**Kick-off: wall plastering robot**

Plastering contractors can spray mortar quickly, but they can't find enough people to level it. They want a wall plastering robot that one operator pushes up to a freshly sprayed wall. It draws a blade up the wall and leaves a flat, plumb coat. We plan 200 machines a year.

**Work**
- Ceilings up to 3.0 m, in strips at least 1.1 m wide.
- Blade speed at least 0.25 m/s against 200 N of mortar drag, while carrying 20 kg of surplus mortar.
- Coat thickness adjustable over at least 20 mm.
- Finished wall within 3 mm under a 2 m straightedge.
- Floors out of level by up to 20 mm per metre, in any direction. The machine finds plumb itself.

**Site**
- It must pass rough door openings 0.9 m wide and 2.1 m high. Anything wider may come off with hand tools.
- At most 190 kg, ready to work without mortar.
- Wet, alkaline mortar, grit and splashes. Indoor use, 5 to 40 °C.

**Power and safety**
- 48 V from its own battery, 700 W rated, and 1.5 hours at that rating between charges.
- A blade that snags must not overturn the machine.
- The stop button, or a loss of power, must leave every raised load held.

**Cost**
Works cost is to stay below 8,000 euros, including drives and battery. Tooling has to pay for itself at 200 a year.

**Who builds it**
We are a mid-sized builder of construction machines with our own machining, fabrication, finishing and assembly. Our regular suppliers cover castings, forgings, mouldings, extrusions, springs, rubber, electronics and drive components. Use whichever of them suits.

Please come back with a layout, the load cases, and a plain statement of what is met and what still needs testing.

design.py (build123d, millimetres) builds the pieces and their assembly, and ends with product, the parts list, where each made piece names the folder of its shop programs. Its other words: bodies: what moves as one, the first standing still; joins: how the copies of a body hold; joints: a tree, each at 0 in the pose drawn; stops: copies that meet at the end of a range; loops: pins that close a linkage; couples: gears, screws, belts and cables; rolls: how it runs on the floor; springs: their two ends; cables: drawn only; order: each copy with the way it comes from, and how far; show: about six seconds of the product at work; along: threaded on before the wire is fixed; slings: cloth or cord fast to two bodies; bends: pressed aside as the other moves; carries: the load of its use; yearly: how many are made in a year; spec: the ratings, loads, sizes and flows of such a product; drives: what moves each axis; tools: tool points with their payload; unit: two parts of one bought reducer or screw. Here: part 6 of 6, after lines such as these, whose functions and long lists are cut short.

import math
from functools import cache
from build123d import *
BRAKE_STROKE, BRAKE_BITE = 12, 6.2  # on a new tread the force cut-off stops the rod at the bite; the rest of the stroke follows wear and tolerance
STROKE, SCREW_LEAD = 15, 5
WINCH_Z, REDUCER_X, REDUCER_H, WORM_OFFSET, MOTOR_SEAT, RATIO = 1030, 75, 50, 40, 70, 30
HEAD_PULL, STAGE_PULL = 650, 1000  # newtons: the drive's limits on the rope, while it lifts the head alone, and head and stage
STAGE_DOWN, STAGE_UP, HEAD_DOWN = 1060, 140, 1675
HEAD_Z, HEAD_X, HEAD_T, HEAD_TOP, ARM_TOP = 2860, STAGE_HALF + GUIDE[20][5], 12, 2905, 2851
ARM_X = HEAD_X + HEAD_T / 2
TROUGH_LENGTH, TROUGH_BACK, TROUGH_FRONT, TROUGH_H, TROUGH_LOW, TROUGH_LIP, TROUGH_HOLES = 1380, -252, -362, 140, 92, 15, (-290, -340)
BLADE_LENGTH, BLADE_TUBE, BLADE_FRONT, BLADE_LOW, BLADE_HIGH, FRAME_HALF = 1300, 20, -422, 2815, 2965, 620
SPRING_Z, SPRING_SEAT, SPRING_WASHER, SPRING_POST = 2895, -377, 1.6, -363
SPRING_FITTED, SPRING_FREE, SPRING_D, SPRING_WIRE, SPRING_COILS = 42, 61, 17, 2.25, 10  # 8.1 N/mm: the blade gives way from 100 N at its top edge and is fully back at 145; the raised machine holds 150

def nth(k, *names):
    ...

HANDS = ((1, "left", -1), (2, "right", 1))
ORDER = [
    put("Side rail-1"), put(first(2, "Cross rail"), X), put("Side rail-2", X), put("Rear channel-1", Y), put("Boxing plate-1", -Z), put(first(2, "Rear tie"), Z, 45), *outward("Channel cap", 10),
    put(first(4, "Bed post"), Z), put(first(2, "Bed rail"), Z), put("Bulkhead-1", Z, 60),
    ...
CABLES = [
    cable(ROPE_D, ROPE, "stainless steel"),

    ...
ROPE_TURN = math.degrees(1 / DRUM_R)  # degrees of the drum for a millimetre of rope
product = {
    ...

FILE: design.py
    "couples": [
        {"follows": "feed screw", "drive": "feed", "ratio": -360 / SCREW_LEAD, "between": ["Ball screw-1", "Ball nut-1"], "unit": True},
        {"follows": "stay screw", "drive": "stay", "ratio": -360 / SCREW_LEAD, "between": ["Ball screw-2", "Ball nut-2"], "unit": True},
        {"follows": "drum", "drive": "head", "ratio": ROPE_TURN, "cable": True},  # the drum follows the sum of head and stage
        {"follows": "lift rotor", "drive": "drum", "ratio": -RATIO, "between": ["Reducer worm-1", "Reducer wheel-1"], "unit": True},
    ],
    "drives": [
        *[{"joint": f"{side} leg", "by": nth(k, "Leg actuator", "Leg actuator rod"), "rated": 1500, "peak": 1500, "speed": 6, "brake": True} for k, side, _ in HANDS],  # their screws lock themselves
        *[{"joint": f"{side} brake", "by": nth(k, "Brake actuator", "Brake rod"), "rated": 300, "peak": 300, "speed": 4, "brake": True} for k, side, _ in HANDS],  # about 180 N at each tread
        {"joint": "feed", "by": nth(1, "Stepper", "Stepper shaft"), "rated": 1700, "peak": 2500, "speed": 10, "brake": True},
        {"joint": "pitch", "by": nth(2, "Stepper", "Stepper shaft"), "rated": 435, "peak": 640, "speed": 0.5, "brake": True},  # the stay's 1700 N on a lever of 257
        # One rope is reeved over both slides: it lifts the head up the stage, then stage and head together; both sink by their weight
        # 1.27 N m x 30 x 0.7 on a radius of 29. With mortar, drag and 7 % lost in the sheaves, the head needs 580 N, and head and stage 890.
        # The limit goes by the rope's count from the head switch, not by the stage's switch: HEAD_PULL until the head is on its pads, STAGE_PULL from there, so before the stage leaves its rest.
        # The worm loses more when slow, so the servo's torque limit for these pulls goes by the commanded speed: highest at starting and creeping, lowest at full speed
        # A snagged blade then takes 570 N at most, and 370 with a full trough; the castors lift at 670 and 550.
        {"joint": "head", "by": nth(1, "Lift servo", "Lift servo shaft"), "rated": 920, "peak": STAGE_PULL, "speed": 300, "brake": True, "with": "stage"},
    ],
    "tools": [{"on": "Trough-1", "at": [0, (TROUGH_FRONT + TROUGH_BACK) / 2, ARM_TOP], "payload_kg": 20}],
    "rolls": {"along": [0, -1, 0], "wheels": [wheel for k, side, _ in HANDS for wheel in ([f"{side} wheel", f"Wheel tyre-{k}"], [f"{side} castor wheel", f"Castor tyre-{k}"])]},
    "slings": [["Bellows-1", "frame", "stay"]],
    "bends": [nth(k, "Brake tongue", "Brake rod") for k, _, _ in HANDS],
    "springs": [{"copy": f"Blade spring-{k}", "from": ["head", [s * ARM_X, SPRING_SEAT, SPRING_Z]], "to": ["blade", [s * ARM_X, SPRING_SEAT - SPRING_FITTED, SPRING_Z]]} for k, _, s in HANDS],
    "cables": CABLES,
    "order": ORDER,
    "show": [
        {"move": {"stage": -STAGE_DOWN}, "seconds": 0.9},
        {"move": {"head": -HEAD_DOWN}, "seconds": 1.1},
        {"move": {"roll": 200, "left leg": 6, "right leg": 6, "pitch": -1}, "seconds": 0.6},
        {"move": {"left brake": BRAKE_BITE, "right brake": BRAKE_BITE, "left leg": 0, "right leg": 0, "pitch": 0, "feed": STROKE}, "seconds": 0.6},
        {"move": {"head": 0}, "seconds": 1.6},
        {"move": {"stage": 0}, "seconds": 1.1},
        {"move": {"feed": 0}, "seconds": 0.4},
    ],
    "carries": [{"on": ["Trough-1"], "newtons": 200}],
    # Lowered, as it is pushed about, it tips toward the wall at 12 degrees, at 10 with a full trough. Raised, it works levelled and braked: there it would tip at 7.5, and at 4.3 with 20 kg at full height and feed.
    "spec": {"grams": 160000, "volts": 48, "watts": 700, "loads": [{"on": "Top blade-1", "newtons": 200, "way": [0, 0, -1], "at": [0, BLADE_FRONT, BLADE_HIGH]}]},
}
